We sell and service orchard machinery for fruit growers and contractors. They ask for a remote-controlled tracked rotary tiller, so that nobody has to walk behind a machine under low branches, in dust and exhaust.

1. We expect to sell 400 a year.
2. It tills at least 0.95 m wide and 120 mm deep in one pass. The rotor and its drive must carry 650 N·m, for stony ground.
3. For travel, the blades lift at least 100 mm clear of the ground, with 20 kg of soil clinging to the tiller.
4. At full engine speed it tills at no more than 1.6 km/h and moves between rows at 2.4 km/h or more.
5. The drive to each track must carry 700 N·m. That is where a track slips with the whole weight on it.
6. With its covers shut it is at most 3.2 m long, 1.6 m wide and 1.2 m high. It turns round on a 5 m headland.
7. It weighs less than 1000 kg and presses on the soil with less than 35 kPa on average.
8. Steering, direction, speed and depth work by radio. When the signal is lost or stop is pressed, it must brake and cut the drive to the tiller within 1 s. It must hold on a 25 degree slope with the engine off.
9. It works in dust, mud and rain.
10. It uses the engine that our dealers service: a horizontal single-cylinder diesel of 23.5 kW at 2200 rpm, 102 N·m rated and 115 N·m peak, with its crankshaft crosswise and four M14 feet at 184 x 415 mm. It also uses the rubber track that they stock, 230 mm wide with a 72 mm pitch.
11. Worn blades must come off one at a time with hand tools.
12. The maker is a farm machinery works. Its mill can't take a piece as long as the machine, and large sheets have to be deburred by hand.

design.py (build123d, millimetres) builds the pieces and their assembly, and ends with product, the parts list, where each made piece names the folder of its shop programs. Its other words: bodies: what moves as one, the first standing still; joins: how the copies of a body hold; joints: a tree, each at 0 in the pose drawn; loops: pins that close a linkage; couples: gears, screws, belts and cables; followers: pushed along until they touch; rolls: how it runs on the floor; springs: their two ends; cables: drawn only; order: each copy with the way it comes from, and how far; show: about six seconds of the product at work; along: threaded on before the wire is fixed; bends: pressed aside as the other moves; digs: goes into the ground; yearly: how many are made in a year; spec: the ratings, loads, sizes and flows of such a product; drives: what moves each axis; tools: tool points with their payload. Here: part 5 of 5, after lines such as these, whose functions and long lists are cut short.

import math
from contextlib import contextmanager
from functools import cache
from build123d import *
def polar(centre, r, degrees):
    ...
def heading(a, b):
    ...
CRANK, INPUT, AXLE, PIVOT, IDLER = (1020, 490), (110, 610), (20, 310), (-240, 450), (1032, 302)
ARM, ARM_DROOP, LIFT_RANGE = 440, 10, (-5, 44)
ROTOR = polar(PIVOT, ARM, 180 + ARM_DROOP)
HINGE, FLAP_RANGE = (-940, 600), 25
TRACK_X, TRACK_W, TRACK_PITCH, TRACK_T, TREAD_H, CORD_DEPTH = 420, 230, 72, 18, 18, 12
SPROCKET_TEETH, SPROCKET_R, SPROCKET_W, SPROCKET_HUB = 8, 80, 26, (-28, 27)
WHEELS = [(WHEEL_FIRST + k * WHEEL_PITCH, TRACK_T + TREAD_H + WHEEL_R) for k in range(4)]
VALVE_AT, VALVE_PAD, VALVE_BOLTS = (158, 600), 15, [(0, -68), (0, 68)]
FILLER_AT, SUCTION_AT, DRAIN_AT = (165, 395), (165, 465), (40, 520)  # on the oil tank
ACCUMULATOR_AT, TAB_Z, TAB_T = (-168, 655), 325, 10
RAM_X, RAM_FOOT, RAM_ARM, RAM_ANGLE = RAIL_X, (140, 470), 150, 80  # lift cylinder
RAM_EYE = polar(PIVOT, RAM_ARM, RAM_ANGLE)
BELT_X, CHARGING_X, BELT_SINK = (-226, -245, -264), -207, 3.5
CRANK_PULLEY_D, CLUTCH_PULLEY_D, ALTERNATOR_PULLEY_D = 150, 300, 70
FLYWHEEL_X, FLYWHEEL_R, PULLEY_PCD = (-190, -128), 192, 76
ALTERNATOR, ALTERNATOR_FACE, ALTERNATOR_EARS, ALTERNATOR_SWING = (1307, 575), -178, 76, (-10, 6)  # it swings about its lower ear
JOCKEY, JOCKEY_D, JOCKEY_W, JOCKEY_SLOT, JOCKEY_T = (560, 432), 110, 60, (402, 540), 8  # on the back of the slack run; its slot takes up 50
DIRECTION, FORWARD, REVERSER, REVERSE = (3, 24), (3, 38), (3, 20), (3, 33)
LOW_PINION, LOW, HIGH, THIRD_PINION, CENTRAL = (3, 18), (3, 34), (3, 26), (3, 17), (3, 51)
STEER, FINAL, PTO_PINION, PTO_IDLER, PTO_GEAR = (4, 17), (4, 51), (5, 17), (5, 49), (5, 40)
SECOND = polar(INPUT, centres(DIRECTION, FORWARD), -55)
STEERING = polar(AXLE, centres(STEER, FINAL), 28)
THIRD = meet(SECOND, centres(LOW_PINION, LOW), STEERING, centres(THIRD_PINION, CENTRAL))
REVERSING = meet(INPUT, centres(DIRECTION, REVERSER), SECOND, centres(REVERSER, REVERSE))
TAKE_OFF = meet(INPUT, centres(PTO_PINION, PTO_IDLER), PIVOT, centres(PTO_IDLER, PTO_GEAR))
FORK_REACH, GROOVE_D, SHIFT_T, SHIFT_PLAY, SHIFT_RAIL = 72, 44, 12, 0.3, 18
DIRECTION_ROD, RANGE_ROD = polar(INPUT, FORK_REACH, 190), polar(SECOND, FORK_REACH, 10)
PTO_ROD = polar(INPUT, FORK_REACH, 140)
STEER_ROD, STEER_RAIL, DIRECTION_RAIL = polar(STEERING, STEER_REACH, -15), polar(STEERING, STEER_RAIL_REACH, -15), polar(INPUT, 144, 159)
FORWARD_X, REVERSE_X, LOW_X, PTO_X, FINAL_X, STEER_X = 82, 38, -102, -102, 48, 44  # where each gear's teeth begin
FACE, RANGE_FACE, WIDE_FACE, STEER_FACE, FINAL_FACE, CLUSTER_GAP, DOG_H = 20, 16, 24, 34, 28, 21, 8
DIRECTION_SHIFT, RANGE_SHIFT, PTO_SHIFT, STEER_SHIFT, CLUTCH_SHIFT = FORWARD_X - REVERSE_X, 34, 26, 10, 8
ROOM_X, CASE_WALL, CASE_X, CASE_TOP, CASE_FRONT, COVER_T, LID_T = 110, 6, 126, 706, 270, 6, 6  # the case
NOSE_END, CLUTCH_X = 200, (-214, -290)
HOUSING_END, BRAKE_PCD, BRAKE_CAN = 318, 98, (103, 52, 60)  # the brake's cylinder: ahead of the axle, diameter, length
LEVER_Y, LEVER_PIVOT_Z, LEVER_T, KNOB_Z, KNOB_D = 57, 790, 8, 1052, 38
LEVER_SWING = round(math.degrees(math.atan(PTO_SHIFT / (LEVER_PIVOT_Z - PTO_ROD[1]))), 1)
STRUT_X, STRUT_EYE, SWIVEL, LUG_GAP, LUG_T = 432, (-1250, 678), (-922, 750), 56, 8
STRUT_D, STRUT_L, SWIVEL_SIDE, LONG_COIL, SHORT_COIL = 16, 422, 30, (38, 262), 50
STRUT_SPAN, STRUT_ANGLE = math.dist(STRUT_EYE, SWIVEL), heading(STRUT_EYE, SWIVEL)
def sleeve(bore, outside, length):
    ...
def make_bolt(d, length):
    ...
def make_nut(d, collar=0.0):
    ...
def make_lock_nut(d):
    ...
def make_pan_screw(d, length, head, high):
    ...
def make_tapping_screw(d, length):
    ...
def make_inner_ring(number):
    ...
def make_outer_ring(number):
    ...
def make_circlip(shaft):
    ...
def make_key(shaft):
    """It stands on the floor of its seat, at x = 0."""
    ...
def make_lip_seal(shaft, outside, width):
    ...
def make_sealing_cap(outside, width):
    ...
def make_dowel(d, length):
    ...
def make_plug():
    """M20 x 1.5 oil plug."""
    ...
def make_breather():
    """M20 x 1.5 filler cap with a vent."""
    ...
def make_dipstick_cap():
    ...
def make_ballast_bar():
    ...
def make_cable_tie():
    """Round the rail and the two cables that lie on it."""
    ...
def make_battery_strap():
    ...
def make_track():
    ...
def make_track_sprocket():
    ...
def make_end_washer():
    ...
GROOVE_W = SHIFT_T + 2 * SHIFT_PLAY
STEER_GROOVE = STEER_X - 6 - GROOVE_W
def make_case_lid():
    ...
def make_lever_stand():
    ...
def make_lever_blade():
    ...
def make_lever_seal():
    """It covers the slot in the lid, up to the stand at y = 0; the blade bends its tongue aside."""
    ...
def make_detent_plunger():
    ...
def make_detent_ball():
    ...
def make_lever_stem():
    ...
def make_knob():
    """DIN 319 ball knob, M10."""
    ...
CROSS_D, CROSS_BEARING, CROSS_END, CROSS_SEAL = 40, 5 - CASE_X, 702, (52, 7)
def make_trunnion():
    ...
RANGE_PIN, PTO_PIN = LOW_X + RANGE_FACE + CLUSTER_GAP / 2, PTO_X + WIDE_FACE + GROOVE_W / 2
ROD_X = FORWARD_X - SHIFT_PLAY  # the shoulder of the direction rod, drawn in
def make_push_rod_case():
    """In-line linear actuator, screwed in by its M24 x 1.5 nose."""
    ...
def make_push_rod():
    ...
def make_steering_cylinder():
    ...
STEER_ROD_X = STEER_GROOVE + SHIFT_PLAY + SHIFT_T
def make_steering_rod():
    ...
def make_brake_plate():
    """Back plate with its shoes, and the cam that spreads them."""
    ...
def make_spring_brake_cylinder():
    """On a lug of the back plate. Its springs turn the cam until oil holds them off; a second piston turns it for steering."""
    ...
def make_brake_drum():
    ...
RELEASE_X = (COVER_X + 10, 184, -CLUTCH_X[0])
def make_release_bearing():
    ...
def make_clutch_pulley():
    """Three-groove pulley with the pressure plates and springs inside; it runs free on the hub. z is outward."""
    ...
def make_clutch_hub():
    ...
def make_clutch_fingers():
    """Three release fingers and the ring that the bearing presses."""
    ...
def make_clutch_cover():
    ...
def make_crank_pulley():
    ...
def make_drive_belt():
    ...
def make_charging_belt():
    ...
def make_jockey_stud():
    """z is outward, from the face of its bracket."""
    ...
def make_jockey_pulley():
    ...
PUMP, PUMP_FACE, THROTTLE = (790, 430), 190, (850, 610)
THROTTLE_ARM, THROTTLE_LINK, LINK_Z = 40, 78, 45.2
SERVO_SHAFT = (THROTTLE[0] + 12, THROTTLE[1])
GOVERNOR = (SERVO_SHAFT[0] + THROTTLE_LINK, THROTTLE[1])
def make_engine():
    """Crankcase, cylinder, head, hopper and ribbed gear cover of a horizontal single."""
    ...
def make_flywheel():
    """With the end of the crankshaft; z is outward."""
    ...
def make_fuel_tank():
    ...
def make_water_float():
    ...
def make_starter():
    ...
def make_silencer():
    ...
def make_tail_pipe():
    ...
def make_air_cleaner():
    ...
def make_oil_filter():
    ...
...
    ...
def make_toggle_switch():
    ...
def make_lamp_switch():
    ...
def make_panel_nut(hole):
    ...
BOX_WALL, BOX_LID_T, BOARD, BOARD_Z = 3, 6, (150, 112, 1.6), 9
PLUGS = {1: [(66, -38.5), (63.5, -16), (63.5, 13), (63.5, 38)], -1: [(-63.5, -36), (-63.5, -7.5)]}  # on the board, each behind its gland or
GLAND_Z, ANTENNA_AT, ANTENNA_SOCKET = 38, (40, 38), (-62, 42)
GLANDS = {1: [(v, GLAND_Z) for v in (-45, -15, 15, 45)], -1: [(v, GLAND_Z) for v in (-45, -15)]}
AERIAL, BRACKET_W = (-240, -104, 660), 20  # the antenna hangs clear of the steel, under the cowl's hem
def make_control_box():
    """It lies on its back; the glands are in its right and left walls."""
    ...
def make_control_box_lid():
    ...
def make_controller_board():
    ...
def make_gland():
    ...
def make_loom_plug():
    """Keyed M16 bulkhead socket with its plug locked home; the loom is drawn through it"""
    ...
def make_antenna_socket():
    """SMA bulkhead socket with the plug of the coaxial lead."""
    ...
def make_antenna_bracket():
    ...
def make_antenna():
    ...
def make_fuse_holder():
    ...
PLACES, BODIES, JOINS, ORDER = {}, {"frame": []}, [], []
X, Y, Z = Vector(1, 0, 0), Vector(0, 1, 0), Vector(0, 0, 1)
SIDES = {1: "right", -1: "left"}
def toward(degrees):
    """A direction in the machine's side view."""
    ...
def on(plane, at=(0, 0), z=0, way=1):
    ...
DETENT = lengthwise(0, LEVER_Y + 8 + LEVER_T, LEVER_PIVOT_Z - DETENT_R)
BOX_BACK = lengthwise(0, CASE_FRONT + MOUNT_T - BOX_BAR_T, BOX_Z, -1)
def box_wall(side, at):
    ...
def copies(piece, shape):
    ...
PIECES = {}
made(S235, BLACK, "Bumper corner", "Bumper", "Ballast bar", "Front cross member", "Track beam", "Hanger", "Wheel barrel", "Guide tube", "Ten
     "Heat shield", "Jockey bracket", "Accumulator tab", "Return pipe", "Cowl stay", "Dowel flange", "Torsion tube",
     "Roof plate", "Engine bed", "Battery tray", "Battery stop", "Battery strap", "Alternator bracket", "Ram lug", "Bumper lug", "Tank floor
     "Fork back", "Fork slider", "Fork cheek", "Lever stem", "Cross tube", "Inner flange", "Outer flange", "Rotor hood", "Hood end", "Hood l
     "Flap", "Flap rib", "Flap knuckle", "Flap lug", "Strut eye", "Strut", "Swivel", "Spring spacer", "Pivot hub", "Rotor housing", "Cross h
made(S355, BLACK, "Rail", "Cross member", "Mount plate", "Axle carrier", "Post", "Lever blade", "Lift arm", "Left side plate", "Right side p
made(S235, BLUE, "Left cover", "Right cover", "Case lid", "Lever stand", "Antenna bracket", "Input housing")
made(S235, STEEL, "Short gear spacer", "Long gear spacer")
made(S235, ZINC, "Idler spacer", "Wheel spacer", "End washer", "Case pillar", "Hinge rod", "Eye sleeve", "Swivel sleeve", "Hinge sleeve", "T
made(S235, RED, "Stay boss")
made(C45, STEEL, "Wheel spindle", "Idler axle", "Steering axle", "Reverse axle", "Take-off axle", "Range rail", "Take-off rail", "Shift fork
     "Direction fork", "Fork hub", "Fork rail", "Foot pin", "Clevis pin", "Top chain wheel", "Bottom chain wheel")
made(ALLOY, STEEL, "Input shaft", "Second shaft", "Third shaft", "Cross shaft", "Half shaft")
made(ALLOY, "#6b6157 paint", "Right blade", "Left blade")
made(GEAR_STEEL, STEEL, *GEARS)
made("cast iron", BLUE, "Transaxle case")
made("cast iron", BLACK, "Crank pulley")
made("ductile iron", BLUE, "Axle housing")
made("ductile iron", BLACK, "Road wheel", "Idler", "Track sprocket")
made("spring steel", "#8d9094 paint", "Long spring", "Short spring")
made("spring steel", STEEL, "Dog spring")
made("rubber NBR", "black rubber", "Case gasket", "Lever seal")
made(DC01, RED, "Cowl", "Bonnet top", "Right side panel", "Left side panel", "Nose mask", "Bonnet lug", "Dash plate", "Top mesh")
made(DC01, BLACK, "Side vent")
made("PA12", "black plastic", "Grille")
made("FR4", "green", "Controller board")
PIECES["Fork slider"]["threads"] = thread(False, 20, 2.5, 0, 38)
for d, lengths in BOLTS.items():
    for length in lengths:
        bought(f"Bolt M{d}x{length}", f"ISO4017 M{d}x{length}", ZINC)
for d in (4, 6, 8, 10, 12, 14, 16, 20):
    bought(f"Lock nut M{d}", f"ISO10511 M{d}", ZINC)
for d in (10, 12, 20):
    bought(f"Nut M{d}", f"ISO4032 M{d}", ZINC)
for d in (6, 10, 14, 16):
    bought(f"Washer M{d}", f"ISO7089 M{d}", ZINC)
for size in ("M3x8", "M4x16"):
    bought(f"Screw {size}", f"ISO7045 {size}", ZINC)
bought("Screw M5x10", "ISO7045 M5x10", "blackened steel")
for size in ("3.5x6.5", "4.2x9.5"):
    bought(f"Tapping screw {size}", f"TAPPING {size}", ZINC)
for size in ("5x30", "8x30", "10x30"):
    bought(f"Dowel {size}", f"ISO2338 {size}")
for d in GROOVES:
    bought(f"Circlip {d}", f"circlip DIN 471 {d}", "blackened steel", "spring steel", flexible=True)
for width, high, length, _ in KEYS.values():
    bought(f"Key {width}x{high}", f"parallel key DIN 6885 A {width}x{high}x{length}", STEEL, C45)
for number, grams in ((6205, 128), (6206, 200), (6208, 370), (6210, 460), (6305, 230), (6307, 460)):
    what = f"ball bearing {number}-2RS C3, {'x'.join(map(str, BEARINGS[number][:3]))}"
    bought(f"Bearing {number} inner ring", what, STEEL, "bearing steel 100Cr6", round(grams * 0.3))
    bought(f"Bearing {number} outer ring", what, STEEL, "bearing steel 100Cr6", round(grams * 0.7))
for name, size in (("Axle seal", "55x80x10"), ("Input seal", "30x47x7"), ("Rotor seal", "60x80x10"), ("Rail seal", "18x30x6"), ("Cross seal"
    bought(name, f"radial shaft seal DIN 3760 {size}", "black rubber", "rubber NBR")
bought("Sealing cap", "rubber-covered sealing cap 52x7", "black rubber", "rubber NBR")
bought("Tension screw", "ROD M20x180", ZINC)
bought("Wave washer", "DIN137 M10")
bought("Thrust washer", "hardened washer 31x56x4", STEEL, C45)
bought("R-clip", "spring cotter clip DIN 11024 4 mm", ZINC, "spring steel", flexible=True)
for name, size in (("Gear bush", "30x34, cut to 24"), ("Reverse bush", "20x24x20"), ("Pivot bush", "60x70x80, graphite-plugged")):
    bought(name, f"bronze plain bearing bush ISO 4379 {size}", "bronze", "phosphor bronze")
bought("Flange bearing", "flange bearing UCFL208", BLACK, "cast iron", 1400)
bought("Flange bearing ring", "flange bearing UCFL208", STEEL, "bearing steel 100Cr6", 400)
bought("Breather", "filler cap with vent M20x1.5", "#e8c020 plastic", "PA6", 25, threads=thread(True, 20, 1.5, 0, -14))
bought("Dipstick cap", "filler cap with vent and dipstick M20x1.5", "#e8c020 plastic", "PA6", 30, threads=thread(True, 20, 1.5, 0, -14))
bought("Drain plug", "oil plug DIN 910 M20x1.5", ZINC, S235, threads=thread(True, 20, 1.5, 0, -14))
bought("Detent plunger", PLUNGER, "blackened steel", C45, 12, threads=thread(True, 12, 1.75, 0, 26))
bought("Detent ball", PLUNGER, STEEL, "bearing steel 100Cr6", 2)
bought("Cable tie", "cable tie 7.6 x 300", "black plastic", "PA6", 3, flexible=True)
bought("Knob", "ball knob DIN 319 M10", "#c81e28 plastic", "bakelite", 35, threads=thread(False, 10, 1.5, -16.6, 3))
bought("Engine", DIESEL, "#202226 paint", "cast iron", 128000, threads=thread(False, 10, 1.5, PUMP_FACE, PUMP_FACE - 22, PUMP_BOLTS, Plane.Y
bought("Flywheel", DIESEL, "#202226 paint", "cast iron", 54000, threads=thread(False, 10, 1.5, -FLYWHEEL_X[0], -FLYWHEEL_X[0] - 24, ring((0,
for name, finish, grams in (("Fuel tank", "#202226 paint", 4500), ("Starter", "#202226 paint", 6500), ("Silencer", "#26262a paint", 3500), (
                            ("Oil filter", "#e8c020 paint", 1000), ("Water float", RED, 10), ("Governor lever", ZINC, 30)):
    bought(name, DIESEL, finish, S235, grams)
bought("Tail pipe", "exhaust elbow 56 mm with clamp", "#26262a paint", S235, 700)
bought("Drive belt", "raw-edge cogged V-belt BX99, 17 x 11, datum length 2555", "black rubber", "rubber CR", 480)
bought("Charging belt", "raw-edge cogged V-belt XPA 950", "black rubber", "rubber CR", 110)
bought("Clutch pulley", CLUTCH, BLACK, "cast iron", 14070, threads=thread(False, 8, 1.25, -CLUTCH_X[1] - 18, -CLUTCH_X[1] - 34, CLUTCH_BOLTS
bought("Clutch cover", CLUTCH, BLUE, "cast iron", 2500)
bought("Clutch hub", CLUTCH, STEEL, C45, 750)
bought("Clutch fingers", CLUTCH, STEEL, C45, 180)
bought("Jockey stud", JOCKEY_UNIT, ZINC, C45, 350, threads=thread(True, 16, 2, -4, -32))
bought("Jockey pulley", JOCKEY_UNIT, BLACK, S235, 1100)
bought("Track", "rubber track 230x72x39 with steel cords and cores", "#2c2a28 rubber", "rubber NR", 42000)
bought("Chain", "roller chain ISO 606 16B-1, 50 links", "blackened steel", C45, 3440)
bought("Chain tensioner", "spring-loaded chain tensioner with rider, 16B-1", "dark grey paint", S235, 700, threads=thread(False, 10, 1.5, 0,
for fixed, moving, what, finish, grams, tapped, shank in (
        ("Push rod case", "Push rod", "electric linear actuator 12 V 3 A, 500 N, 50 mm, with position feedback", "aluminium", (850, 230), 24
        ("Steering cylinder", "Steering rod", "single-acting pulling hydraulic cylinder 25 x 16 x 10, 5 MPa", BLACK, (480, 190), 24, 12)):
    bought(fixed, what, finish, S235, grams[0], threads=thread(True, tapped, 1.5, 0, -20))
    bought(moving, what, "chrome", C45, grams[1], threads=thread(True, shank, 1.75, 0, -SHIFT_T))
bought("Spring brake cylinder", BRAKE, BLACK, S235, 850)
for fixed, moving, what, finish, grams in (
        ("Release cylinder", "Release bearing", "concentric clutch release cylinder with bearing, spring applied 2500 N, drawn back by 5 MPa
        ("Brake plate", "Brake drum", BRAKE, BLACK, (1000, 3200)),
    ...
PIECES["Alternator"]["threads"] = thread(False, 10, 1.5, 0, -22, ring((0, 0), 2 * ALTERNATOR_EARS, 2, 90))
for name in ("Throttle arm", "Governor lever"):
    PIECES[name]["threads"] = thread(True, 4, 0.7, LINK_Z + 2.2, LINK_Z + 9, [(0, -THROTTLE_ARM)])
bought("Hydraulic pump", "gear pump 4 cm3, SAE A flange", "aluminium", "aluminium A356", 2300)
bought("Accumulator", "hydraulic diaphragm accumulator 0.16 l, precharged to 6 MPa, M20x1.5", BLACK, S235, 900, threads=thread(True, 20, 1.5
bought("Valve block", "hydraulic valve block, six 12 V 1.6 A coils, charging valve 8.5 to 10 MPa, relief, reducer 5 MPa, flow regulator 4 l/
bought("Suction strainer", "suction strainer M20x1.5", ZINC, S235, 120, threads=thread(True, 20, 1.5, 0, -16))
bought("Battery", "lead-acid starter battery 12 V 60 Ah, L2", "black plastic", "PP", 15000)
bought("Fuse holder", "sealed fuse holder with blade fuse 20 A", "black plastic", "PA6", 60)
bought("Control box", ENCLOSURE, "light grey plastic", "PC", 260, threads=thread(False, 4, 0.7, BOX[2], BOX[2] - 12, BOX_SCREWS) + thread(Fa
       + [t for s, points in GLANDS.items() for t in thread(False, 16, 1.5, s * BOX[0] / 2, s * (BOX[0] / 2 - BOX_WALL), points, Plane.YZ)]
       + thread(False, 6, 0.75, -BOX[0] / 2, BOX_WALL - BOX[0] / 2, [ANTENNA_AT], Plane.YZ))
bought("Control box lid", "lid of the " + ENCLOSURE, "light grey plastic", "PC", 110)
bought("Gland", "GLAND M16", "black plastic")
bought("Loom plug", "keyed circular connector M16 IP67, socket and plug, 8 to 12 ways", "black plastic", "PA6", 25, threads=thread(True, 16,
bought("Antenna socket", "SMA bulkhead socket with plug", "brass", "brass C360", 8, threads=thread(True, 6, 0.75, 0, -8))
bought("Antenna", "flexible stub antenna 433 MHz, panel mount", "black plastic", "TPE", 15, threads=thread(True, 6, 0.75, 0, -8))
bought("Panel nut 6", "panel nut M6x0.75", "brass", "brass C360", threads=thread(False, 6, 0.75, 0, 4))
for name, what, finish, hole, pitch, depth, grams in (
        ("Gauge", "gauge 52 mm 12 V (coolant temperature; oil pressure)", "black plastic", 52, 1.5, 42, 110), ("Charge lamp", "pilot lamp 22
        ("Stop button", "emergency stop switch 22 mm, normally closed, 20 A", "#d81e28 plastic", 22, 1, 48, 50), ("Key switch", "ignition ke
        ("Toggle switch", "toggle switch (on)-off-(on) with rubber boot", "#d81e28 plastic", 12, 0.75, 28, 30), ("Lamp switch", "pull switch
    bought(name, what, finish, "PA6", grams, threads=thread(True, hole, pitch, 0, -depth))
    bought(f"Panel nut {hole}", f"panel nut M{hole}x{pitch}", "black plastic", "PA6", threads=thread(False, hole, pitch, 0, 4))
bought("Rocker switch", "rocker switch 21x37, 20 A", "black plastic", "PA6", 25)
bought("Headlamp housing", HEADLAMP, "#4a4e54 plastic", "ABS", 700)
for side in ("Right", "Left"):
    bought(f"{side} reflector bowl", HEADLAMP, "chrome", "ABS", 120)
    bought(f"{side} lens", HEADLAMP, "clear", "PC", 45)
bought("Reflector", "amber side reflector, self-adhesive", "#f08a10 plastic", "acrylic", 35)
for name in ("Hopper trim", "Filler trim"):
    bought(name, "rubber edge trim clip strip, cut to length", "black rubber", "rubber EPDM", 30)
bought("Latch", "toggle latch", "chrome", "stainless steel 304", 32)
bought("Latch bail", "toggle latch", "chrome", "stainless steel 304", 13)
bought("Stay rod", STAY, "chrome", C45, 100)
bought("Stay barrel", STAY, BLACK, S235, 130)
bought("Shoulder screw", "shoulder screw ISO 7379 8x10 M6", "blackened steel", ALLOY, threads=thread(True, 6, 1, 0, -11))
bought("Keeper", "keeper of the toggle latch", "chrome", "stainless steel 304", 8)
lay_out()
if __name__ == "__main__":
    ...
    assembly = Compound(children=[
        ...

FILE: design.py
        *copies("Release bearing", make_release_bearing()),  # Release bearing
        *copies("Clutch pulley", make_clutch_pulley()),  # Clutch pulley
        *copies("Clutch cover", make_clutch_cover()),  # Clutch cover
        *copies("Clutch hub", make_clutch_hub()),  # Clutch hub
        *copies("Clutch fingers", make_clutch_fingers()),  # Clutch fingers
        *copies("End washer", make_end_washer()),  # End washer
        *copies("Steering cylinder", make_steering_cylinder()),  # Steering cylinder
        *copies("Steering rod", make_steering_rod()),  # Steering rod
        *copies("Trunnion", make_trunnion()),  # Trunnion
        *copies("Cross seal", make_lip_seal(CROSS_D, *CROSS_SEAL)),  # Cross seal
        *copies("Sealing cap", make_sealing_cap(*CROSS_SEAL)),  # Sealing cap
        *copies("Brake plate", make_brake_plate()),  # Brake plate
        *copies("Spring brake cylinder", make_spring_brake_cylinder()),  # Spring brake cylinder
        *copies("Brake drum", make_brake_drum()),  # Brake drum
        *copies("Track sprocket", make_track_sprocket()),  # Track sprocket
        *copies("Breather", make_breather()),  # Breather
        *copies("Drain plug", make_plug()),  # Drain plug
        *copies("Case lid", make_case_lid()),  # Case lid
        *copies("Lever stand", make_lever_stand()),  # Lever stand
        *copies("Antenna bracket", make_antenna_bracket()),  # Antenna bracket
        *copies("Cowl stay", make_cowl_stay()),  # Cowl stay
        *copies("Lever seal", make_lever_seal()),  # Lever seal
        *copies("Lever blade", make_lever_blade()),  # Lever blade
        *copies("Lever stem", make_lever_stem()),  # Lever stem
        *copies("Knob", make_knob()),  # Knob
        *copies("Wave washer", sleeve(10.5, 20, 0.5)),  # Wave washer
        *copies("Detent plunger", make_detent_plunger()),  # Detent plunger
        *copies("Detent ball", make_detent_ball()),  # Detent ball
        *copies("Track", make_track()),  # Track
        *copies("Ballast bar", make_ballast_bar()),  # Ballast bar
        *copies("Dipstick cap", make_dipstick_cap()),  # Dipstick cap
        *copies("Accumulator", make_accumulator()),  # Accumulator
        *copies("Suction strainer", make_suction_strainer()),  # Suction strainer
        *copies("Valve block", make_valve_block()),  # Valve block
        *copies("Engine", make_engine()),  # Engine
        *copies("Fuel tank", make_fuel_tank()),  # Fuel tank
        *copies("Starter", make_starter()),  # Starter
        *copies("Silencer", make_silencer()),  # Silencer
        *copies("Air cleaner", make_air_cleaner()),  # Air cleaner
        *copies("Oil filter", make_oil_filter()),  # Oil filter
        *copies("Water float", make_water_float()),  # Water float
        *copies("Flywheel", make_flywheel()),  # Flywheel
        *copies("Governor lever", make_governor_lever()),  # Governor lever
        *copies("Crank pulley", make_crank_pulley()),  # Crank pulley
        *copies("Hydraulic pump", make_pump()),  # Hydraulic pump
        *copies("Throttle servo", make_throttle_servo()),  # Throttle servo
        *copies("Throttle arm", make_throttle_arm()),  # Throttle arm
        *copies("Throttle link", make_throttle_link()),  # Throttle link
        *copies("Battery", make_battery()),  # Battery
        *copies("Battery strap", make_battery_strap()),  # Battery strap
        *copies("Fuse holder", make_fuse_holder()),  # Fuse holder
        *copies("Alternator", make_alternator()),  # Alternator
        *copies("Alternator pulley", make_alternator_pulley()),  # Alternator pulley
        *copies("Jockey stud", make_jockey_stud()),  # Jockey stud
        *copies("Jockey pulley", make_jockey_pulley()),  # Jockey pulley
        *copies("Charging belt", make_charging_belt()),  # Charging belt
        *copies("Drive belt", make_drive_belt()),  # Drive belt
        *copies("Control box", make_control_box()),  # Control box
        *copies("Controller board", make_controller_board()),  # Controller board
        *copies("Gland", make_gland()),  # Gland
        *copies("Loom plug", make_loom_plug()),  # Loom plug
        *copies("Antenna socket", make_antenna_socket()),  # Antenna socket
        *copies("Antenna", make_antenna()),  # Antenna
        *copies("Control box lid", make_control_box_lid()),  # Control box lid
        *copies("Cable tie", make_cable_tie()),  # Cable tie
        *copies("Pivot hub", make_pivot_hub()),  # Pivot hub
        *copies("Pivot bush", make_pivot_bush()),  # Pivot bush
        *copies("Cross tube", make_cross_tube()),  # Cross tube
        *copies("Lift arm", make_lift_arm()),  # Lift arm
        *copies("Dowel flange", make_dowel_flange()),  # Dowel flange
        *copies("Outer flange", make_outer_flange()),  # Outer flange
        *copies("Inner flange", make_inner_flange()),  # Inner flange
        *copies("Rotor hood", make_rotor_hood()),  # Rotor hood
        *copies("Hood end", make_hood_end()),  # Hood end
        *copies("Torsion tube", make_torsion_tube()),  # Torsion tube
        *copies("Hood lug", make_hood_lug()),  # Hood lug
        *copies("Left side plate", make_left_side_plate()),  # Left side plate
        *copies("Rotor tube", make_rotor_tube()),  # Rotor tube
        *copies("Rotor flange", make_rotor_flange()),  # Rotor flange
        *copies("Blade socket", make_blade_socket()),  # Blade socket
        *copies("Right blade", make_right_blade()),  # Right blade
        *copies("Left blade", make_left_blade()),  # Left blade
        *copies("Drive stub", make_drive_stub()),  # Drive stub
        *copies("Idle stub", make_idle_stub()),  # Idle stub
        *copies("Flange bearing", make_flange_bearing()),  # Flange bearing
        *copies("Flange bearing ring", make_flange_bearing_ring()),  # Flange bearing ring
        *copies("Flap", make_flap()),  # Flap
        *copies("Flap knuckle", make_flap_knuckle()),  # Flap knuckle
        *copies("Flap rib", make_flap_rib()),  # Flap rib
        *copies("Flap lug", make_flap_lug()),  # Flap lug
        *copies("Hinge rod", make_hinge_rod()),  # Hinge rod
        *copies("Right side plate", make_right_side_plate()),  # Right side plate
        *copies("Rotor housing", make_rotor_housing()),  # Rotor housing
        *copies("Rotor seal", make_lip_seal(60, 80, 10)),  # Rotor seal
        *copies("Case pillar", make_case_pillar()),  # Case pillar
        *copies("Chain tensioner", make_chain_tensioner()),  # Chain tensioner
        *copies("Cross housing", make_cross_housing()),  # Cross housing
        *copies("Top chain wheel", make_top_chain_wheel()),  # Top chain wheel
        *copies("Bottom chain wheel", make_bottom_chain_wheel()),  # Bottom chain wheel
        *copies("Chain", make_chain()),  # Chain
        *copies("Case gasket", make_case_gasket()),  # Case gasket
        *copies("Case face", make_case_face()),  # Case face
        *copies("Case wall", make_case_wall()),  # Case wall
        *copies("Strut eye", make_strut_eye()),  # Strut eye
        *copies("Strut", make_strut()),  # Strut
        *copies("Eye sleeve", make_eye_sleeve()),  # Eye sleeve
        *copies("R-clip", make_r_clip()),  # R-clip
        *copies("Long spring", make_long_spring()),  # Long spring
        *copies("Spring spacer", make_spring_spacer()),  # Spring spacer
        *copies("Swivel", make_swivel()),  # Swivel
        *copies("Short spring", make_short_spring()),  # Short spring
        *copies("Swivel sleeve", make_swivel_sleeve()),  # Swivel sleeve
        *copies("Lift cylinder", make_lift_cylinder()),  # Lift cylinder
        *copies("Lift rod", make_lift_rod()),  # Lift rod
        *copies("Foot pin", make_foot_pin()),  # Foot pin
        *copies("Clevis pin", make_clevis_pin()),  # Clevis pin
        *copies("Push rod case", make_push_rod_case()),  # Push rod case
        *copies("Push rod", make_push_rod()),  # Push rod
        *copies("Cowl", make_cowl()),  # Cowl
        *copies("Dash plate", make_dash_plate()),  # Dash plate
        *copies("Gauge", make_gauge()),  # Gauge
        *copies("Charge lamp", make_charge_lamp()),  # Charge lamp
        *copies("Stop button", make_stop_button()),  # Stop button
        *copies("Key switch", make_key_switch()),  # Key switch
        *copies("Rocker switch", make_rocker_switch()),  # Rocker switch
        *copies("Toggle switch", make_toggle_switch()),  # Toggle switch
        *copies("Lamp switch", make_lamp_switch()),  # Lamp switch
        *copies("Tail pipe", make_tail_pipe()),  # Tail pipe
        *copies("Bonnet top", make_bonnet_top()),  # Bonnet top
        *copies("Right side panel", make_right_side_panel()),  # Right side panel
        *copies("Left side panel", make_left_side_panel()),  # Left side panel
        *copies("Nose mask", make_nose_mask()),  # Nose mask
        *copies("Bonnet lug", make_bonnet_lug()),  # Bonnet lug
        *copies("Stay boss", make_stay_boss()),  # Stay boss
        *copies("Hinge sleeve", make_hinge_sleeve()),  # Hinge sleeve
        *copies("Top mesh", make_top_mesh()),  # Top mesh
        *copies("Side vent", make_side_vent()),  # Side vent
        *copies("Reflector", make_reflector()),  # Reflector
        *copies("Hopper trim", make_hopper_trim()),  # Hopper trim
        *copies("Filler trim", make_filler_trim()),  # Filler trim
        *copies("Grille", make_grille()),  # Grille
        *copies("Headlamp housing", make_headlamp_housing()),  # Headlamp housing
        *copies("Right reflector bowl", make_right_reflector_bowl()),  # Right reflector bowl
        *copies("Left reflector bowl", make_left_reflector_bowl()),  # Left reflector bowl
        *copies("Right lens", make_right_lens()),  # Right lens
        *copies("Left lens", make_left_lens()),  # Left lens
        *copies("Keeper", make_keeper()),  # Keeper
        *copies("Stay rod", make_stay_rod()),  # Stay rod
        *copies("Stay barrel", make_stay_barrel()),  # Stay barrel
        *copies("Shoulder screw", make_shoulder_screw()),  # Shoulder screw
        *copies("Latch", make_latch()),  # Latch
        *copies("Latch bail", make_latch_bail()),  # Latch bail
        *copies("Bearing 6205 inner ring", make_inner_ring(6205)),  # Bearing 6205 inner ring
        *copies("Bearing 6205 outer ring", make_outer_ring(6205)),  # Bearing 6205 outer ring
        *copies("Bearing 6206 inner ring", make_inner_ring(6206)),  # Bearing 6206 inner ring
        *copies("Bearing 6206 outer ring", make_outer_ring(6206)),  # Bearing 6206 outer ring
        *copies("Bearing 6208 inner ring", make_inner_ring(6208)),  # Bearing 6208 inner ring
        *copies("Bearing 6208 outer ring", make_outer_ring(6208)),  # Bearing 6208 outer ring
        *copies("Bearing 6210 inner ring", make_inner_ring(6210)),  # Bearing 6210 inner ring
        *copies("Bearing 6210 outer ring", make_outer_ring(6210)),  # Bearing 6210 outer ring
        *copies("Bearing 6305 inner ring", make_inner_ring(6305)),  # Bearing 6305 inner ring
        *copies("Bearing 6305 outer ring", make_outer_ring(6305)),  # Bearing 6305 outer ring
        *copies("Bearing 6307 inner ring", make_inner_ring(6307)),  # Bearing 6307 inner ring
        *copies("Bearing 6307 outer ring", make_outer_ring(6307)),  # Bearing 6307 outer ring
        *copies("Bolt M10x20", make_bolt(10, 20)),  # Bolt M10x20
        *copies("Bolt M10x25", make_bolt(10, 25)),  # Bolt M10x25
        *copies("Bolt M10x30", make_bolt(10, 30)),  # Bolt M10x30
        *copies("Bolt M10x35", make_bolt(10, 35)),  # Bolt M10x35
        *copies("Bolt M12x25", make_bolt(12, 25)),  # Bolt M12x25
        *copies("Bolt M12x30", make_bolt(12, 30)),  # Bolt M12x30
        *copies("Bolt M12x40", make_bolt(12, 40)),  # Bolt M12x40
        *copies("Bolt M12x90", make_bolt(12, 90)),  # Bolt M12x90
        *copies("Bolt M14x40", make_bolt(14, 40)),  # Bolt M14x40
        *copies("Bolt M14x55", make_bolt(14, 55)),  # Bolt M14x55
        *copies("Bolt M16x150", make_bolt(16, 150)),  # Bolt M16x150
        *copies("Bolt M6x12", make_bolt(6, 12)),  # Bolt M6x12
        *copies("Bolt M6x16", make_bolt(6, 16)),  # Bolt M6x16
        *copies("Bolt M8x16", make_bolt(8, 16)),  # Bolt M8x16
        *copies("Bolt M8x20", make_bolt(8, 20)),  # Bolt M8x20
        *copies("Bolt M8x25", make_bolt(8, 25)),  # Bolt M8x25
        *copies("Circlip 20", make_circlip(20)),  # Circlip 20
        *copies("Circlip 25", make_circlip(25)),  # Circlip 25
        *copies("Circlip 30", make_circlip(30)),  # Circlip 30
        *copies("Circlip 32", make_circlip(32)),  # Circlip 32
        *copies("Circlip 38", make_circlip(38)),  # Circlip 38
        *copies("Dowel 5x30", make_dowel(5, 30)),  # Dowel 5x30
        *copies("Dowel 8x30", make_dowel(8, 30)),  # Dowel 8x30
        *copies("Dowel 10x30", make_dowel(10, 30)),  # Dowel 10x30
        *copies("Key 10x8", make_key(38)),  # Key 10x8
        *copies("Key 14x9", make_key(45)),  # Key 14x9
        *copies("Key 8x7", make_key(28)),  # Key 8x7
        *copies("Lock nut M10", make_lock_nut(10)),  # Lock nut M10
        *copies("Lock nut M12", make_lock_nut(12)),  # Lock nut M12
        *copies("Lock nut M14", make_lock_nut(14)),  # Lock nut M14
        *copies("Lock nut M16", make_lock_nut(16)),  # Lock nut M16
        *copies("Lock nut M20", make_lock_nut(20)),  # Lock nut M20
        *copies("Lock nut M4", make_lock_nut(4)),  # Lock nut M4
        *copies("Lock nut M6", make_lock_nut(6)),  # Lock nut M6
        *copies("Lock nut M8", make_lock_nut(8)),  # Lock nut M8
        *copies("Nut M10", make_nut(10)),  # Nut M10
        *copies("Nut M12", make_nut(12)),  # Nut M12
        *copies("Nut M20", make_nut(20)),  # Nut M20
        *copies("Panel nut 12", make_panel_nut(12)),  # Panel nut 12
        *copies("Panel nut 16", make_panel_nut(16)),  # Panel nut 16
        *copies("Panel nut 22", make_panel_nut(22)),  # Panel nut 22
        *copies("Panel nut 52", make_panel_nut(52)),  # Panel nut 52
        *copies("Panel nut 6", make_panel_nut(6)),  # Panel nut 6
        *copies("Screw M3x8", make_pan_screw(3, 8, 5.6, 2.4)),  # Screw M3x8
        *copies("Screw M4x16", make_pan_screw(4, 16, 8, 3.1)),  # Screw M4x16
        *copies("Screw M5x10", make_pan_screw(5, 10, 9.5, 3.7)),  # Screw M5x10
        *copies("Tapping screw 3.5x6.5", make_tapping_screw(3.5, 6.5)),  # Tapping screw 3.5x6.5
        *copies("Tapping screw 4.2x9.5", make_tapping_screw(4.2, 9.5)),  # Tapping screw 4.2x9.5
        *copies("Washer M6", sleeve(6.4, 12, 1.6)),  # Washer M6
        *copies("Washer M10", sleeve(10.5, 20, 2)),  # Washer M10
        *copies("Washer M14", sleeve(15, 28, 2.5)),  # Washer M14
        *copies("Washer M16", sleeve(17, 30, 3)),  # Washer M16
    ])


# ================================================================ how it moves
ROLLING = [-1, 0, 0]  # turning this way is driving forward


def hinge(name, on_body, x, at, axis=ROLLING, moves=None, **more):
    return {"name": name, "type": "hinge", "on": on_body, "moves": moves or name, "at": [x, *at], "axis": axis, **more}


def slide(name, on_body, x, at, span, axis=(1, 0, 0), moves=None, **more):
    return {"name": name, "type": "slide", "on": on_body, "moves": moves or name, "at": [x, *at], "axis": list(axis), "range": list(span), **more}


def mesh(follows, wheel, wheel_copy, drive, pinion, pinion_copy):
    return {"follows": follows, "drive": drive, "ratio": -pinion[1] / wheel[1], "between": [f"{wheel_copy}", f"{pinion_copy}"]}


def in_fork(fork_body, gear_body, x, at):
    """A sliding gear turns in the jaws of its fork, which move it along its shaft."""
    return {"between": [fork_body, gear_body], "at": [x, *at], "axis": [1, 0, 0]}


def ram_length(lift):
    return math.dist(RAM_FOOT, polar(PIVOT, RAM_ARM, RAM_ANGLE + lift))


def stay_length(opened):
    return math.dist(STAY_FOOT, polar(BONNET_PIN, math.dist(BONNET_PIN, STAY_EYE), heading(BONNET_PIN, STAY_EYE) - opened))


BAIL_SWING = 180
UNLATCHED = {f"{side} latch.{move}": value for side in SIDES.values() for move, value in (("slide", BAIL_SLACK), ("turn", BAIL_SWING))}
JOINTS = [
    hinge("crankshaft", "frame", FLYWHEEL_X[1], CRANK),
    hinge("alternator", "frame", ALTERNATOR_FACE, ALTERNATOR), hinge("jockey", "frame", BELT_X[1], JOCKEY),
    hinge("clutch", "frame", 0, INPUT), hinge("second shaft", "frame", 0, SECOND), hinge("third shaft", "frame", 0, THIRD),
    hinge("reverse idler", "frame", REVERSE_X, REVERSING), hinge("central gear", "frame", 0, STEERING),
    hinge("take-off idler", "frame", PTO_X, TAKE_OFF), hinge("cross shaft", "frame", 0, PIVOT),
    slide("direction", "frame", ROD_X, DIRECTION_ROD, (-DIRECTION_SHIFT, 0)), slide("direction pinion", "clutch", FORWARD_X, INPUT, (-DIRECTION_SHIFT, 0)),
    slide("range", "frame", 0, RANGE_ROD, (0, RANGE_SHIFT)), slide("range cluster", "second shaft", LOW_X, SECOND, (0, RANGE_SHIFT)),
    hinge("lever", "frame", 0, (LEVER_Y + 12, LEVER_PIVOT_Z), [0, -1, 0], range=[0, LEVER_SWING], holds_by=["Detent ball-1", "Lever blade-1"]),
    slide("detent", "frame", 0, tuple(DETENT.origin)[1:], (0, 1.5), (0, 1, 0)),
    slide("take-off", "frame", 0, PTO_ROD, (0, PTO_SHIFT)), slide("take-off pinion", "clutch", PTO_X, INPUT, (0, PTO_SHIFT)),
    slide("release bearing", "frame", -RELEASE_X[1], INPUT, (0, CLUTCH_SHIFT), (-1, 0, 0)), slide("clutch fingers", "clutch", CLUTCH_X[0], INPUT, (0, CLUTCH_SHIFT), (-1, 0, 0)),
    hinge("throttle", "frame", PUMP_FACE + 40, SERVO_SHAFT, range=[-30, 30]), hinge("governor", "frame", PUMP_FACE + 40, GOVERNOR, range=[-30, 30]),
    hinge("throttle link", "throttle", PUMP_FACE + LINK_Z + 1, polar(SERVO_SHAFT, THROTTLE_ARM, -90), range=[-30, 30]),
    hinge("lift", "frame", 0, PIVOT, [1, 0, 0], "tiller", range=list(LIFT_RANGE), holds_by=["Lift cylinder-1", "Lift rod-1"]),  # its pilot check valve locks it
    hinge("ram", "frame", RAM_X, RAM_FOOT, [1, 0, 0], range=[-2, 10]),
    slide("ram rod", "ram", RAM_X, RAM_EYE, [round(ram_length(a) - RAM_LENGTH, 1) for a in LIFT_RANGE], toward(heading(RAM_FOOT, RAM_EYE))),
    hinge("rotor", "tiller", 0, ROTOR),
    hinge("flap", "tiller", 0, HINGE, range=[0, FLAP_RANGE], holds_by="load"),
    hinge("bonnet", "frame", 0, BONNET_PIN, range=[0, BONNET_RANGE], after=UNLATCHED, holds_by=["Stay rod-1", "Stay barrel-1"]),
    hinge("stay", "frame", STAY_X, STAY_FOOT, range=[0, 43]),
    slide("stay barrel", "stay", STAY_X, STAY_EYE, (0, round(stay_length(BONNET_RANGE) - STAY_LENGTH, 1)), toward(heading(STAY_FOOT, STAY_EYE))),
    *({"name": f"{side} latch", "type": "turn-slide", "on": "frame", "moves": f"{side} latch", "at": list(seat.from_local_coords(BAIL_PIVOT)), "axis": list(seat.x_dir), "about": list(-seat.y_dir),
       "range": {"slide": [0, BAIL_SLACK], "turn": [0, BAIL_SWING]}, "after": {f"{side} latch.slide": BAIL_SLACK}, "holds_by": [f"Latch bail-{n}", f"Latch-{n}"]}
      for n, (side, seat) in enumerate(zip(SIDES.values(), latch_seats("cowl")), 1)),
]
# The couples are those of forward, low gear, with clutch, dogs and take-off engaged. Shifted, direction gives neutral and then 33:24 backward,
# range gives 26:26, and the clutch, a dog or the take-off pinion lets go. The closed clutch's pulley and hub are one body here
COUPLES = [
    {"follows": "alternator", "drive": "crankshaft", "between": ["Alternator pulley-1", "Crank pulley-1"], "belt": "Charging belt-1"},
    {"follows": "clutch", "drive": "crankshaft", "between": ["Clutch pulley-1", "Crank pulley-1"], "belt": "Drive belt-1"},
    {"follows": "jockey", "drive": "crankshaft", "between": ["Jockey pulley-1", "Crank pulley-1"], "belt": "Drive belt-1", "crossed": True},
    mesh("second shaft", FORWARD, "Forward gear-1", "clutch", DIRECTION, "Direction pinion-1"),
    mesh("reverse idler", REVERSER, "Reverse idler-1", "second shaft", REVERSE, "Reverse gear-1"),
    mesh("third shaft", LOW, "Low gear-1", "second shaft", LOW_PINION, "Range cluster-1"),
    mesh("central gear", CENTRAL, "Central gear-1", "third shaft", THIRD_PINION, "Third pinion-1"),
    mesh("take-off idler", PTO_IDLER, "Take-off idler-1", "clutch", PTO_PINION, "Take-off pinion-1"),
    mesh("cross shaft", PTO_GEAR, "Take-off gear-1", "take-off idler", PTO_IDLER, "Take-off idler-1"),
    {"follows": "rotor", "drive": "cross shaft", "between": ["Bottom chain wheel-1", "Top chain wheel-1"], "belt": "Chain-1"},
]
LOOPS = [
    in_fork("direction", "direction pinion", ROD_X - SHIFT_T / 2, INPUT), in_fork("range", "range cluster", RANGE_PIN, SECOND), in_fork("take-off", "take-off pinion", PTO_PIN, INPUT),
    {"between": ["throttle link", "governor"], "at": [PUMP_FACE + LINK_Z + 1, *polar(GOVERNOR, THROTTLE_ARM, -90)], "axis": [1, 0, 0]},
    {"between": ["stay barrel", "bonnet"], "at": [STAY_X, *STAY_EYE], "axis": [1, 0, 0]},
    {"between": ["ram rod", "tiller"], "at": [RAM_X, *RAM_EYE], "axis": [1, 0, 0]},
    {"between": ["lever", "take-off"], "type": "slot", "at": [0, LEVER_Y + 12, PTO_ROD[1]], "axis": [0, 1, 0], "along": [0, 0, 1]},
]
SPRINGS = []

# Oil: tank, strainer, pump (8.8 l/min), valve block, and back through its filter and the return pipe. The charging valve fills the accumulator to 10 MPa and then
# lets the pump run free (75 W of heat), so a cylinder that is held costs no oil. The lift gets 10 MPa and 4 l/min. 5 MPa lets the clutch close, holds the
# spring brakes off, and steers: a steering cylinder passes its oil on to its brake's service piston at the end of its stroke.
DRIVES = [
    {"joint": "crankshaft", "by": ["Engine-1", "Flywheel-1"], "rated": 102, "peak": 115, "speed": 13200},
    {"joint": "lift", "by": ["Lift cylinder-1", "Lift rod-1"], "rated": 1380, "peak": 2000, "speed": 18, "brake": True},
    {"joint": "direction", "by": ["Push rod case-1", "Push rod-1"], "rated": 500, "peak": 750, "speed": 20, "brake": True},
    {"joint": "range", "by": ["Push rod case-2", "Push rod-2"], "rated": 500, "peak": 750, "speed": 20, "brake": True},
    {"joint": "release bearing", "by": ["Release cylinder-1", "Release bearing-1"], "rated": 2500, "peak": 3000, "speed": 30},
    {"joint": "throttle", "by": ["Throttle servo-1", "Throttle arm-1"], "rated": 3, "peak": 4, "speed": 90},
]
for n, (s, side) in enumerate(SIDES.items(), 1):
    x, way = s * TRACK_X, toward(STRUT_ANGLE)
    JOINTS += [
        hinge(f"{side} sprocket", "frame", x, AXLE), hinge(f"{side} idler", "frame", x, IDLER), *(hinge(f"{side} wheel {k}", "frame", x, at) for k, at in enumerate(WHEELS, 1)),
        slide(f"{side} steering", "frame", s * STEER_ROD_X, STEER_ROD, (0, STEER_SHIFT), (s, 0, 0)), slide(f"{side} dog", "central gear", s * STEER_X, STEERING, (0, STEER_SHIFT), (s, 0, 0)),
        hinge(f"{side} swivel", "tiller", s * STRUT_X, SWIVEL, range=[0, 24]), slide(f"{side} strut", f"{side} swivel", s * STRUT_X, SWIVEL, (0, 65), way),
    ]
    COUPLES += [
        mesh(f"{side} sprocket", FINAL, f"Final gear-{n}", "central gear", STEER, f"Steering pinion-{n}"),
        {"follows": f"{side} idler", "drive": f"{side} sprocket", "between": [f"Idler-{n}", f"Track sprocket-{n}"], "belt": f"Track-{n}"},
        *({"follows": f"{side} wheel {k}", "drive": f"{side} sprocket", "between": [f"Road wheel-{8 * (n - 1) + 2 * k}", f"Track sprocket-{n}"], "belt": f"Track-{n}"} for k in range(1, 5)),
    ]
    LOOPS += [in_fork(f"{side} steering", f"{side} dog", s * (STEER_GROOVE + GROOVE_W / 2), STEERING), {"between": [f"{side} strut", "flap"], "at": [s * STRUT_X, *STRUT_EYE], "axis": [1, 0, 0]}]
    eye = Vector(s * STRUT_X, *STRUT_EYE)
    SPRINGS += [
        {"copy": f"Long spring-{n}", "from": [f"{side} strut", list(eye + way * LONG_COIL[0])], "to": [f"{side} swivel", list(eye + way * LONG_COIL[1])]},
        {"copy": f"Dog spring-{n}", "from": [f"{side} dog", [s * (STEER_X + STEER_FACE), *STEERING]], "to": ["frame", [s * (ROOM_X - 4), *STEERING]]},
    ]
    DRIVES.append({"joint": f"{side} steering", "by": [f"Steering cylinder-{n}", f"Steering rod-{n}"], "rated": 1400, "peak": 1450, "speed": 50})


def cable(d, finish, *points):
    """Each point is (x, y, z), then its direction if it has one, then its body if that isn't the frame."""
    def entry(p):
        mover = p[-1] if isinstance(p[-1], str) else "frame"
        return [mover, *([round(v, 2) for v in part] for part in (p[:3], *p[3:4]) if not isinstance(part, str))]
    return {"d": d, "finish": finish, "through": [entry(p) for p in points]}


def from_box(side, k):
    """From its plug on the board, out through a gland."""
    gland = box_wall(side, GLANDS[side][k])
    return [(*on(BOX_BACK, PLUGS[side][k], BOARD_Z + 8).origin, BOX_BACK.z_dir), *((*on(gland, z=z).origin, gland.z_dir) for z in (0, 28))]


def behind(seat, depth):
    return (*on(seat, z=-depth).origin, seat.z_dir)


def ram_port(along):
    way = toward(heading(RAM_FOOT, RAM_EYE) - 90)
    return (*(Vector(RAM_X, *RAM_FOOT) + toward(heading(RAM_FOOT, RAM_EYE)) * along + way * 44), -way, "ram")


def brake_port(side, along):
    return (side * (HOUSING_END + along), AXLE[0] + BRAKE_CAN[0] + BRAKE_CAN[1] / 2, AXLE[1], -Y)


LIVE, WIRE, HOSE = "red plastic", "black plastic", "black rubber"
DASH_SPLICE, SWITCH_SPLICE, VALVE_SPLICE, ROD_SPLICE = (-30, -10, 800), (-20, -85, 742), (282, 500, 500), (248, 230, 730)
ENGINE_SPLICE, FRONT_SPLICE, SUPPLY_SPLICE = (244, 790, 350, Y), (244, 1100, 350, Y), (226, 1130, 350, Y)
# Supply: 12 V 60 Ah battery, charged by the 14 V 35 A alternator. The starter (400 A) hangs on it directly; all else is behind the 20 A fuse.
# Rail 1, 12 V 5 A, through fuse F1 (7.5 A) and the key switch: board, gauges, lamps (2.5 A). Rails 2 and 3, 5 V and 3.3 V 0.5 A, from the board: feedback, controller, radio.
# Rail 4, 12 V 16 A, through relay K1, which key and stop button hold: relays K2 to K5 (direction and range push rods, 3 A), bridge U5 (throttle, 1 A), switches Q5 to Q12
# (clutch, left, right, brakes, lift and lower coils 1.6 A each; fuel solenoid 1 A; starter relay). Stop, key off, a blown fuse or half a second without radio
# drops them all: the valves vent, springs open the clutch and set both brakes, and the fuel is cut. So the machine is held in any gear, and is cranked with
# tracks and rotor uncoupled. It shifts standing on its brakes; if a push rod reports tooth on tooth, the controller backs it off, touches the clutch and tries again.
# But for that touch, it closes the clutch only while both push rods report a gear in mesh and at least one steering coil is off, so that the track brakes can stop the rotor too.
CABLES = [
    cable(10, LIVE, (95, 1305.5, 473, Z), (72, 1268, 528), (0, 1228, 486, -X)),  # battery to starter
    cable(10, WIRE, (-103.5, 1305.5, 464, -X), (-146, 1296, 420), (-140, 1262, 350), (-104, 1230, 317, (0.5, -0.6, -0.6))),  # battery to engine
    cable(6, LIVE, (-43, ALTERNATOR[0], 560, X), (20, 1275, 560), (-20, 1228, 511, -Z)),  # alternator to starter
    cable(6, LIVE, (103.5, 1305.5, 464, X), (165, 1318, 430), (186, 1325, 315, -Z)),  # battery to fuse
    cable(8, LIVE, *from_box(1, 0), (165, 262, 735), (200, 312, 620), (224, 318, 420), (226, 390, 350, Y), SUPPLY_SPLICE),  # the board's supply, two cores of 4 mm2
    cable(4, LIVE, SUPPLY_SPLICE, (205, 1240, 375), (186, 1295, 315, -Z)),  # from the fuse
    cable(4, WIRE, SUPPLY_SPLICE, (185, 1235, 420), (120, 1268, 500), (-20, 1294, 498), (-95, 1305.5, 473, -Z)),  # back to the battery
    cable(8, WIRE, *from_box(1, 1), (178, 268, 760), (218, 322, 620), (242, 330, 420), (244, 400, 350, Y), ENGINE_SPLICE),  # engine loom
    cable(8, WIRE, ENGINE_SPLICE, FRONT_SPLICE),
    cable(6, WIRE, FRONT_SPLICE, (205, 1195, 420), (70, 1210, 492), (0, 1216, 496, -X)),  # starter relay
    cable(5, WIRE, ENGINE_SPLICE, (250, 872, 420), (235, 866, 530), (212, 866, 588, Z)),  # throttle servo
    cable(5, WIRE, ENGINE_SPLICE, (262, 850, 430), (250, 830, 530), (230, 775, 590), (190, 765, 620, -X)),  # fuel solenoid and senders
    cable(5, WIRE, FRONT_SPLICE, (222, 1230, 358), (208, 1420, 356), (170, 1505, 372), (150, 1522, 470, "bonnet"), (130, 1436, 590, "bonnet"), (130, 1464, 640, Y, "bonnet")),  # headlamps, past the hinge
    cable(4, WIRE, FRONT_SPLICE, (200, 1215, 470), (70, 1290, 580), (-43, ALTERNATOR[0], 590, -X)),  # charge lamp
    cable(8, WIRE, *from_box(1, 2), (190, 275, 790), (250, 360, 680), (278, 440, 550), VALVE_SPLICE),  # valve loom
    *(cable(4, WIRE, VALVE_SPLICE, (278, VALVE_AT[1] + y - 22, 462), (240, VALVE_AT[1] + y - 4, 435, -X)) for y in COILS),
    *(cable(4, WIRE, VALVE_SPLICE, (235, VALVE_AT[1] + y - 10, 490), (180, VALVE_AT[1] + y, 485, -X)) for y in (-44, 44)),
    cable(8, WIRE, *from_box(1, 3), (195, 232, 820), ROD_SPLICE),  # push rod loom
    cable(6, WIRE, ROD_SPLICE, (262, 232, 650), (264, RANGE_ROD[0], RANGE_ROD[1] + 21, -Z)),  # range push rod
    cable(6, WIRE, ROD_SPLICE, (262, 150, 672), (264, 70, 680), (264, DIRECTION_ROD[0], DIRECTION_ROD[1] + 21, -Z)),  # direction push rod
    cable(8, WIRE, *from_box(-1, 1), (-152, 190, 800), (-120, 70, 800), DASH_SPLICE),  # dash loom
    *(cable(4, WIRE, DASH_SPLICE, behind(on(DASH, p, DASH_T), depth)) for points, depth in ((GAUGES, 42), ([CHARGE_LAMP], 34), ([STOP_BUTTON], 48), ([KEY_SWITCH], 44), ([ROCKER], 30)) for p in points),
    cable(8, WIRE, *from_box(-1, 0), (-150, 190, 765), (-120, 20, 750), SWITCH_SPLICE),  # hand switches: lift, direction, range, lamps
    *(cable(4, WIRE, SWITCH_SPLICE, behind(seat, 28)) for seat in switch_seats(TOGGLES)),
    cable(4, WIRE, SWITCH_SPLICE, (30, -140, 724), behind(switch_seats([LAMP_SWITCH])[0], 26)),
    cable(2, WIRE, (*on(BOX_BACK, ANTENNA_SOCKET, BOARD_Z + 4).origin, BOX_BACK.z_dir), (*on(box_wall(-1, ANTENNA_AT), z=-8).origin, -X)),  # radio to its socket
    cable(4, WIRE, (*on(box_wall(-1, ANTENNA_AT), z=16).origin, -X), (-165, 185, 838), (-200, 20, 790), (-236, -92, 722), (*AERIAL[:2], AERIAL[2] + 8, -Z)),  # coaxial lead to the antenna
    cable(20, HOSE, (*SUCTION_AT, 418, Z), (225, 452, 480), (290, 520, 462), (292, 670, 470), (250, 752, 430, Y)),  # suction
    cable(12, HOSE, (240, PUMP[0], 468, Z), (222, 748, 528), (170, 712, 490), (158, 655, 440, -Y)),  # pressure
    cable(12, HOSE, (132, 545, 448, -Y), (136, 420, 470), (170, 300, 580), (222, 175, 612), ram_port(56)),  # lowers
    cable(12, HOSE, (148, 545, 448, -Y), (152, 420, 490), (165, 300, 610), (200, 100, 670), (230, -20, 680), ram_port(RAM_BARREL - 34)),  # lifts
    cable(8, HOSE, (186, 545, 430, -Y), (196, 430, 440), (180, 280, 420), (172, STEER_ROD[0], STEER_ROD[1] + 20, -Z)),  # right steering
    cable(8, HOSE, (123, 570, 420, -X), (60, 480, 392), (-100, 370, 396), (-168, 270, 420), (-172, STEER_ROD[0], STEER_ROD[1] + 20, -Z)),  # left steering
    cable(8, HOSE, (123, 555, 432, -X), (84, 440, 404), (-100, 360, 430), (-176, 250, 470), (-172, *polar(INPUT, 56, -45), toward(135))),  # clutch
    cable(8, HOSE, (123, 640, 414, -X), (40, 648, 393), (-100, 655, 393), (-155, 655, 386), (*ACCUMULATOR_AT, TAB_Z + TAB_T + 16, -Z)),  # accumulator
    *(cable(6, HOSE, (s * 154, STEER_ROD[0], STEER_ROD[1] + 20, Z), (s * 165, 140, 412), (s * 205, 88, 408), (s * 262, 90, 404), (s * 278, 150, 392), (s * 292, 210, 368), (s * 326, 205, 326), brake_port(s, 16))
      for s in SIDES),  # steering brakes
    cable(6, HOSE, (193, 560, 412, X), (245, 528, 392), (290, 440, 368), (342, 300, 340), brake_port(1, 46)),  # right spring brake
    cable(6, HOSE, (123, 600, 412, -X), (30, 560, 390), (-130, 480, 388), (-240, 420, 374), (-338, 300, 340), brake_port(-1, 46)),  # left spring brake
]


def drive_on(mm):
    """The crankshaft's turn that lays so much track, in low gear."""
    gearing = math.prod(b[1] / a[1] for a, b in ((DIRECTION, FORWARD), (LOW_PINION, LOW), (THIRD_PINION, CENTRAL), (STEER, FINAL))) * CLUTCH_PULLEY_D / CRANK_PULLEY_D
    return {"roll": mm, "crankshaft": round(math.degrees(mm / (SPROCKET_R + CORD_DEPTH)) * gearing)}


product = {
    "name": "Remote-controlled tracked orchard tiller",
    "yearly": 400,
    "pieces": PIECES,
    "bodies": BODIES,
    "joins": JOINS,
    "joints": JOINTS,
    "couples": COUPLES,
    "loops": LOOPS,
    "followers": [{"joint": "detent", "between": ["Detent ball-1", "Lever blade-1"], "toward": -1},
                  {"joint": "clutch fingers", "between": ["Clutch fingers-1", "Release bearing-1"], "toward": -1}],
    "bends": [["Lever seal-1", "Lever blade-1"]],
    "springs": SPRINGS,
    "drives": DRIVES,
    "tools": [{"on": "Rotor tube-1", "at": [0, *ROTOR], "payload_kg": 20}],  # soil that clings to rotor and hood
    "rolls": {"along": [0, 1, 0], "wheels": []},
    "digs": [*(copy for copy in BODIES["rotor"] + BODIES["flap"] if "blade" in copy or "rib" in copy), "Right side plate-1", "Left side plate-1", "Flap-1"],
    "cables": CABLES,
    "order": ORDER,
    "show": [
        {"move": {**drive_on(100), "throttle": 25}, "seconds": 0.8, "steady": True},
        {"move": {**drive_on(300), "lift": 40, "flap": 22}, "seconds": 1.5, "steady": True},
        {"move": drive_on(560), "seconds": 2, "steady": True},
        {"move": {**drive_on(740), "lift": 0, "flap": 0, "throttle": 0}, "seconds": 1.4, "steady": True},
        {"move": {"release bearing": CLUTCH_SHIFT, "right steering": STEER_SHIFT, "left steering": STEER_SHIFT, "lever": LEVER_SWING}, "seconds": 0.6},
    ],
    "spec": {
        "grams": 930000,
        "volts": 12,
        # A track slips at 9.1 kN at the most, with the whole weight on it, long before low gear takes the engine's torque; the rotor can take all of it.
        "loads": [*({"joint": f"{side} sprocket", "newton_metres": 700} for side in SIDES.values()), {"joint": "rotor", "newton_metres": 650}],
    },
}
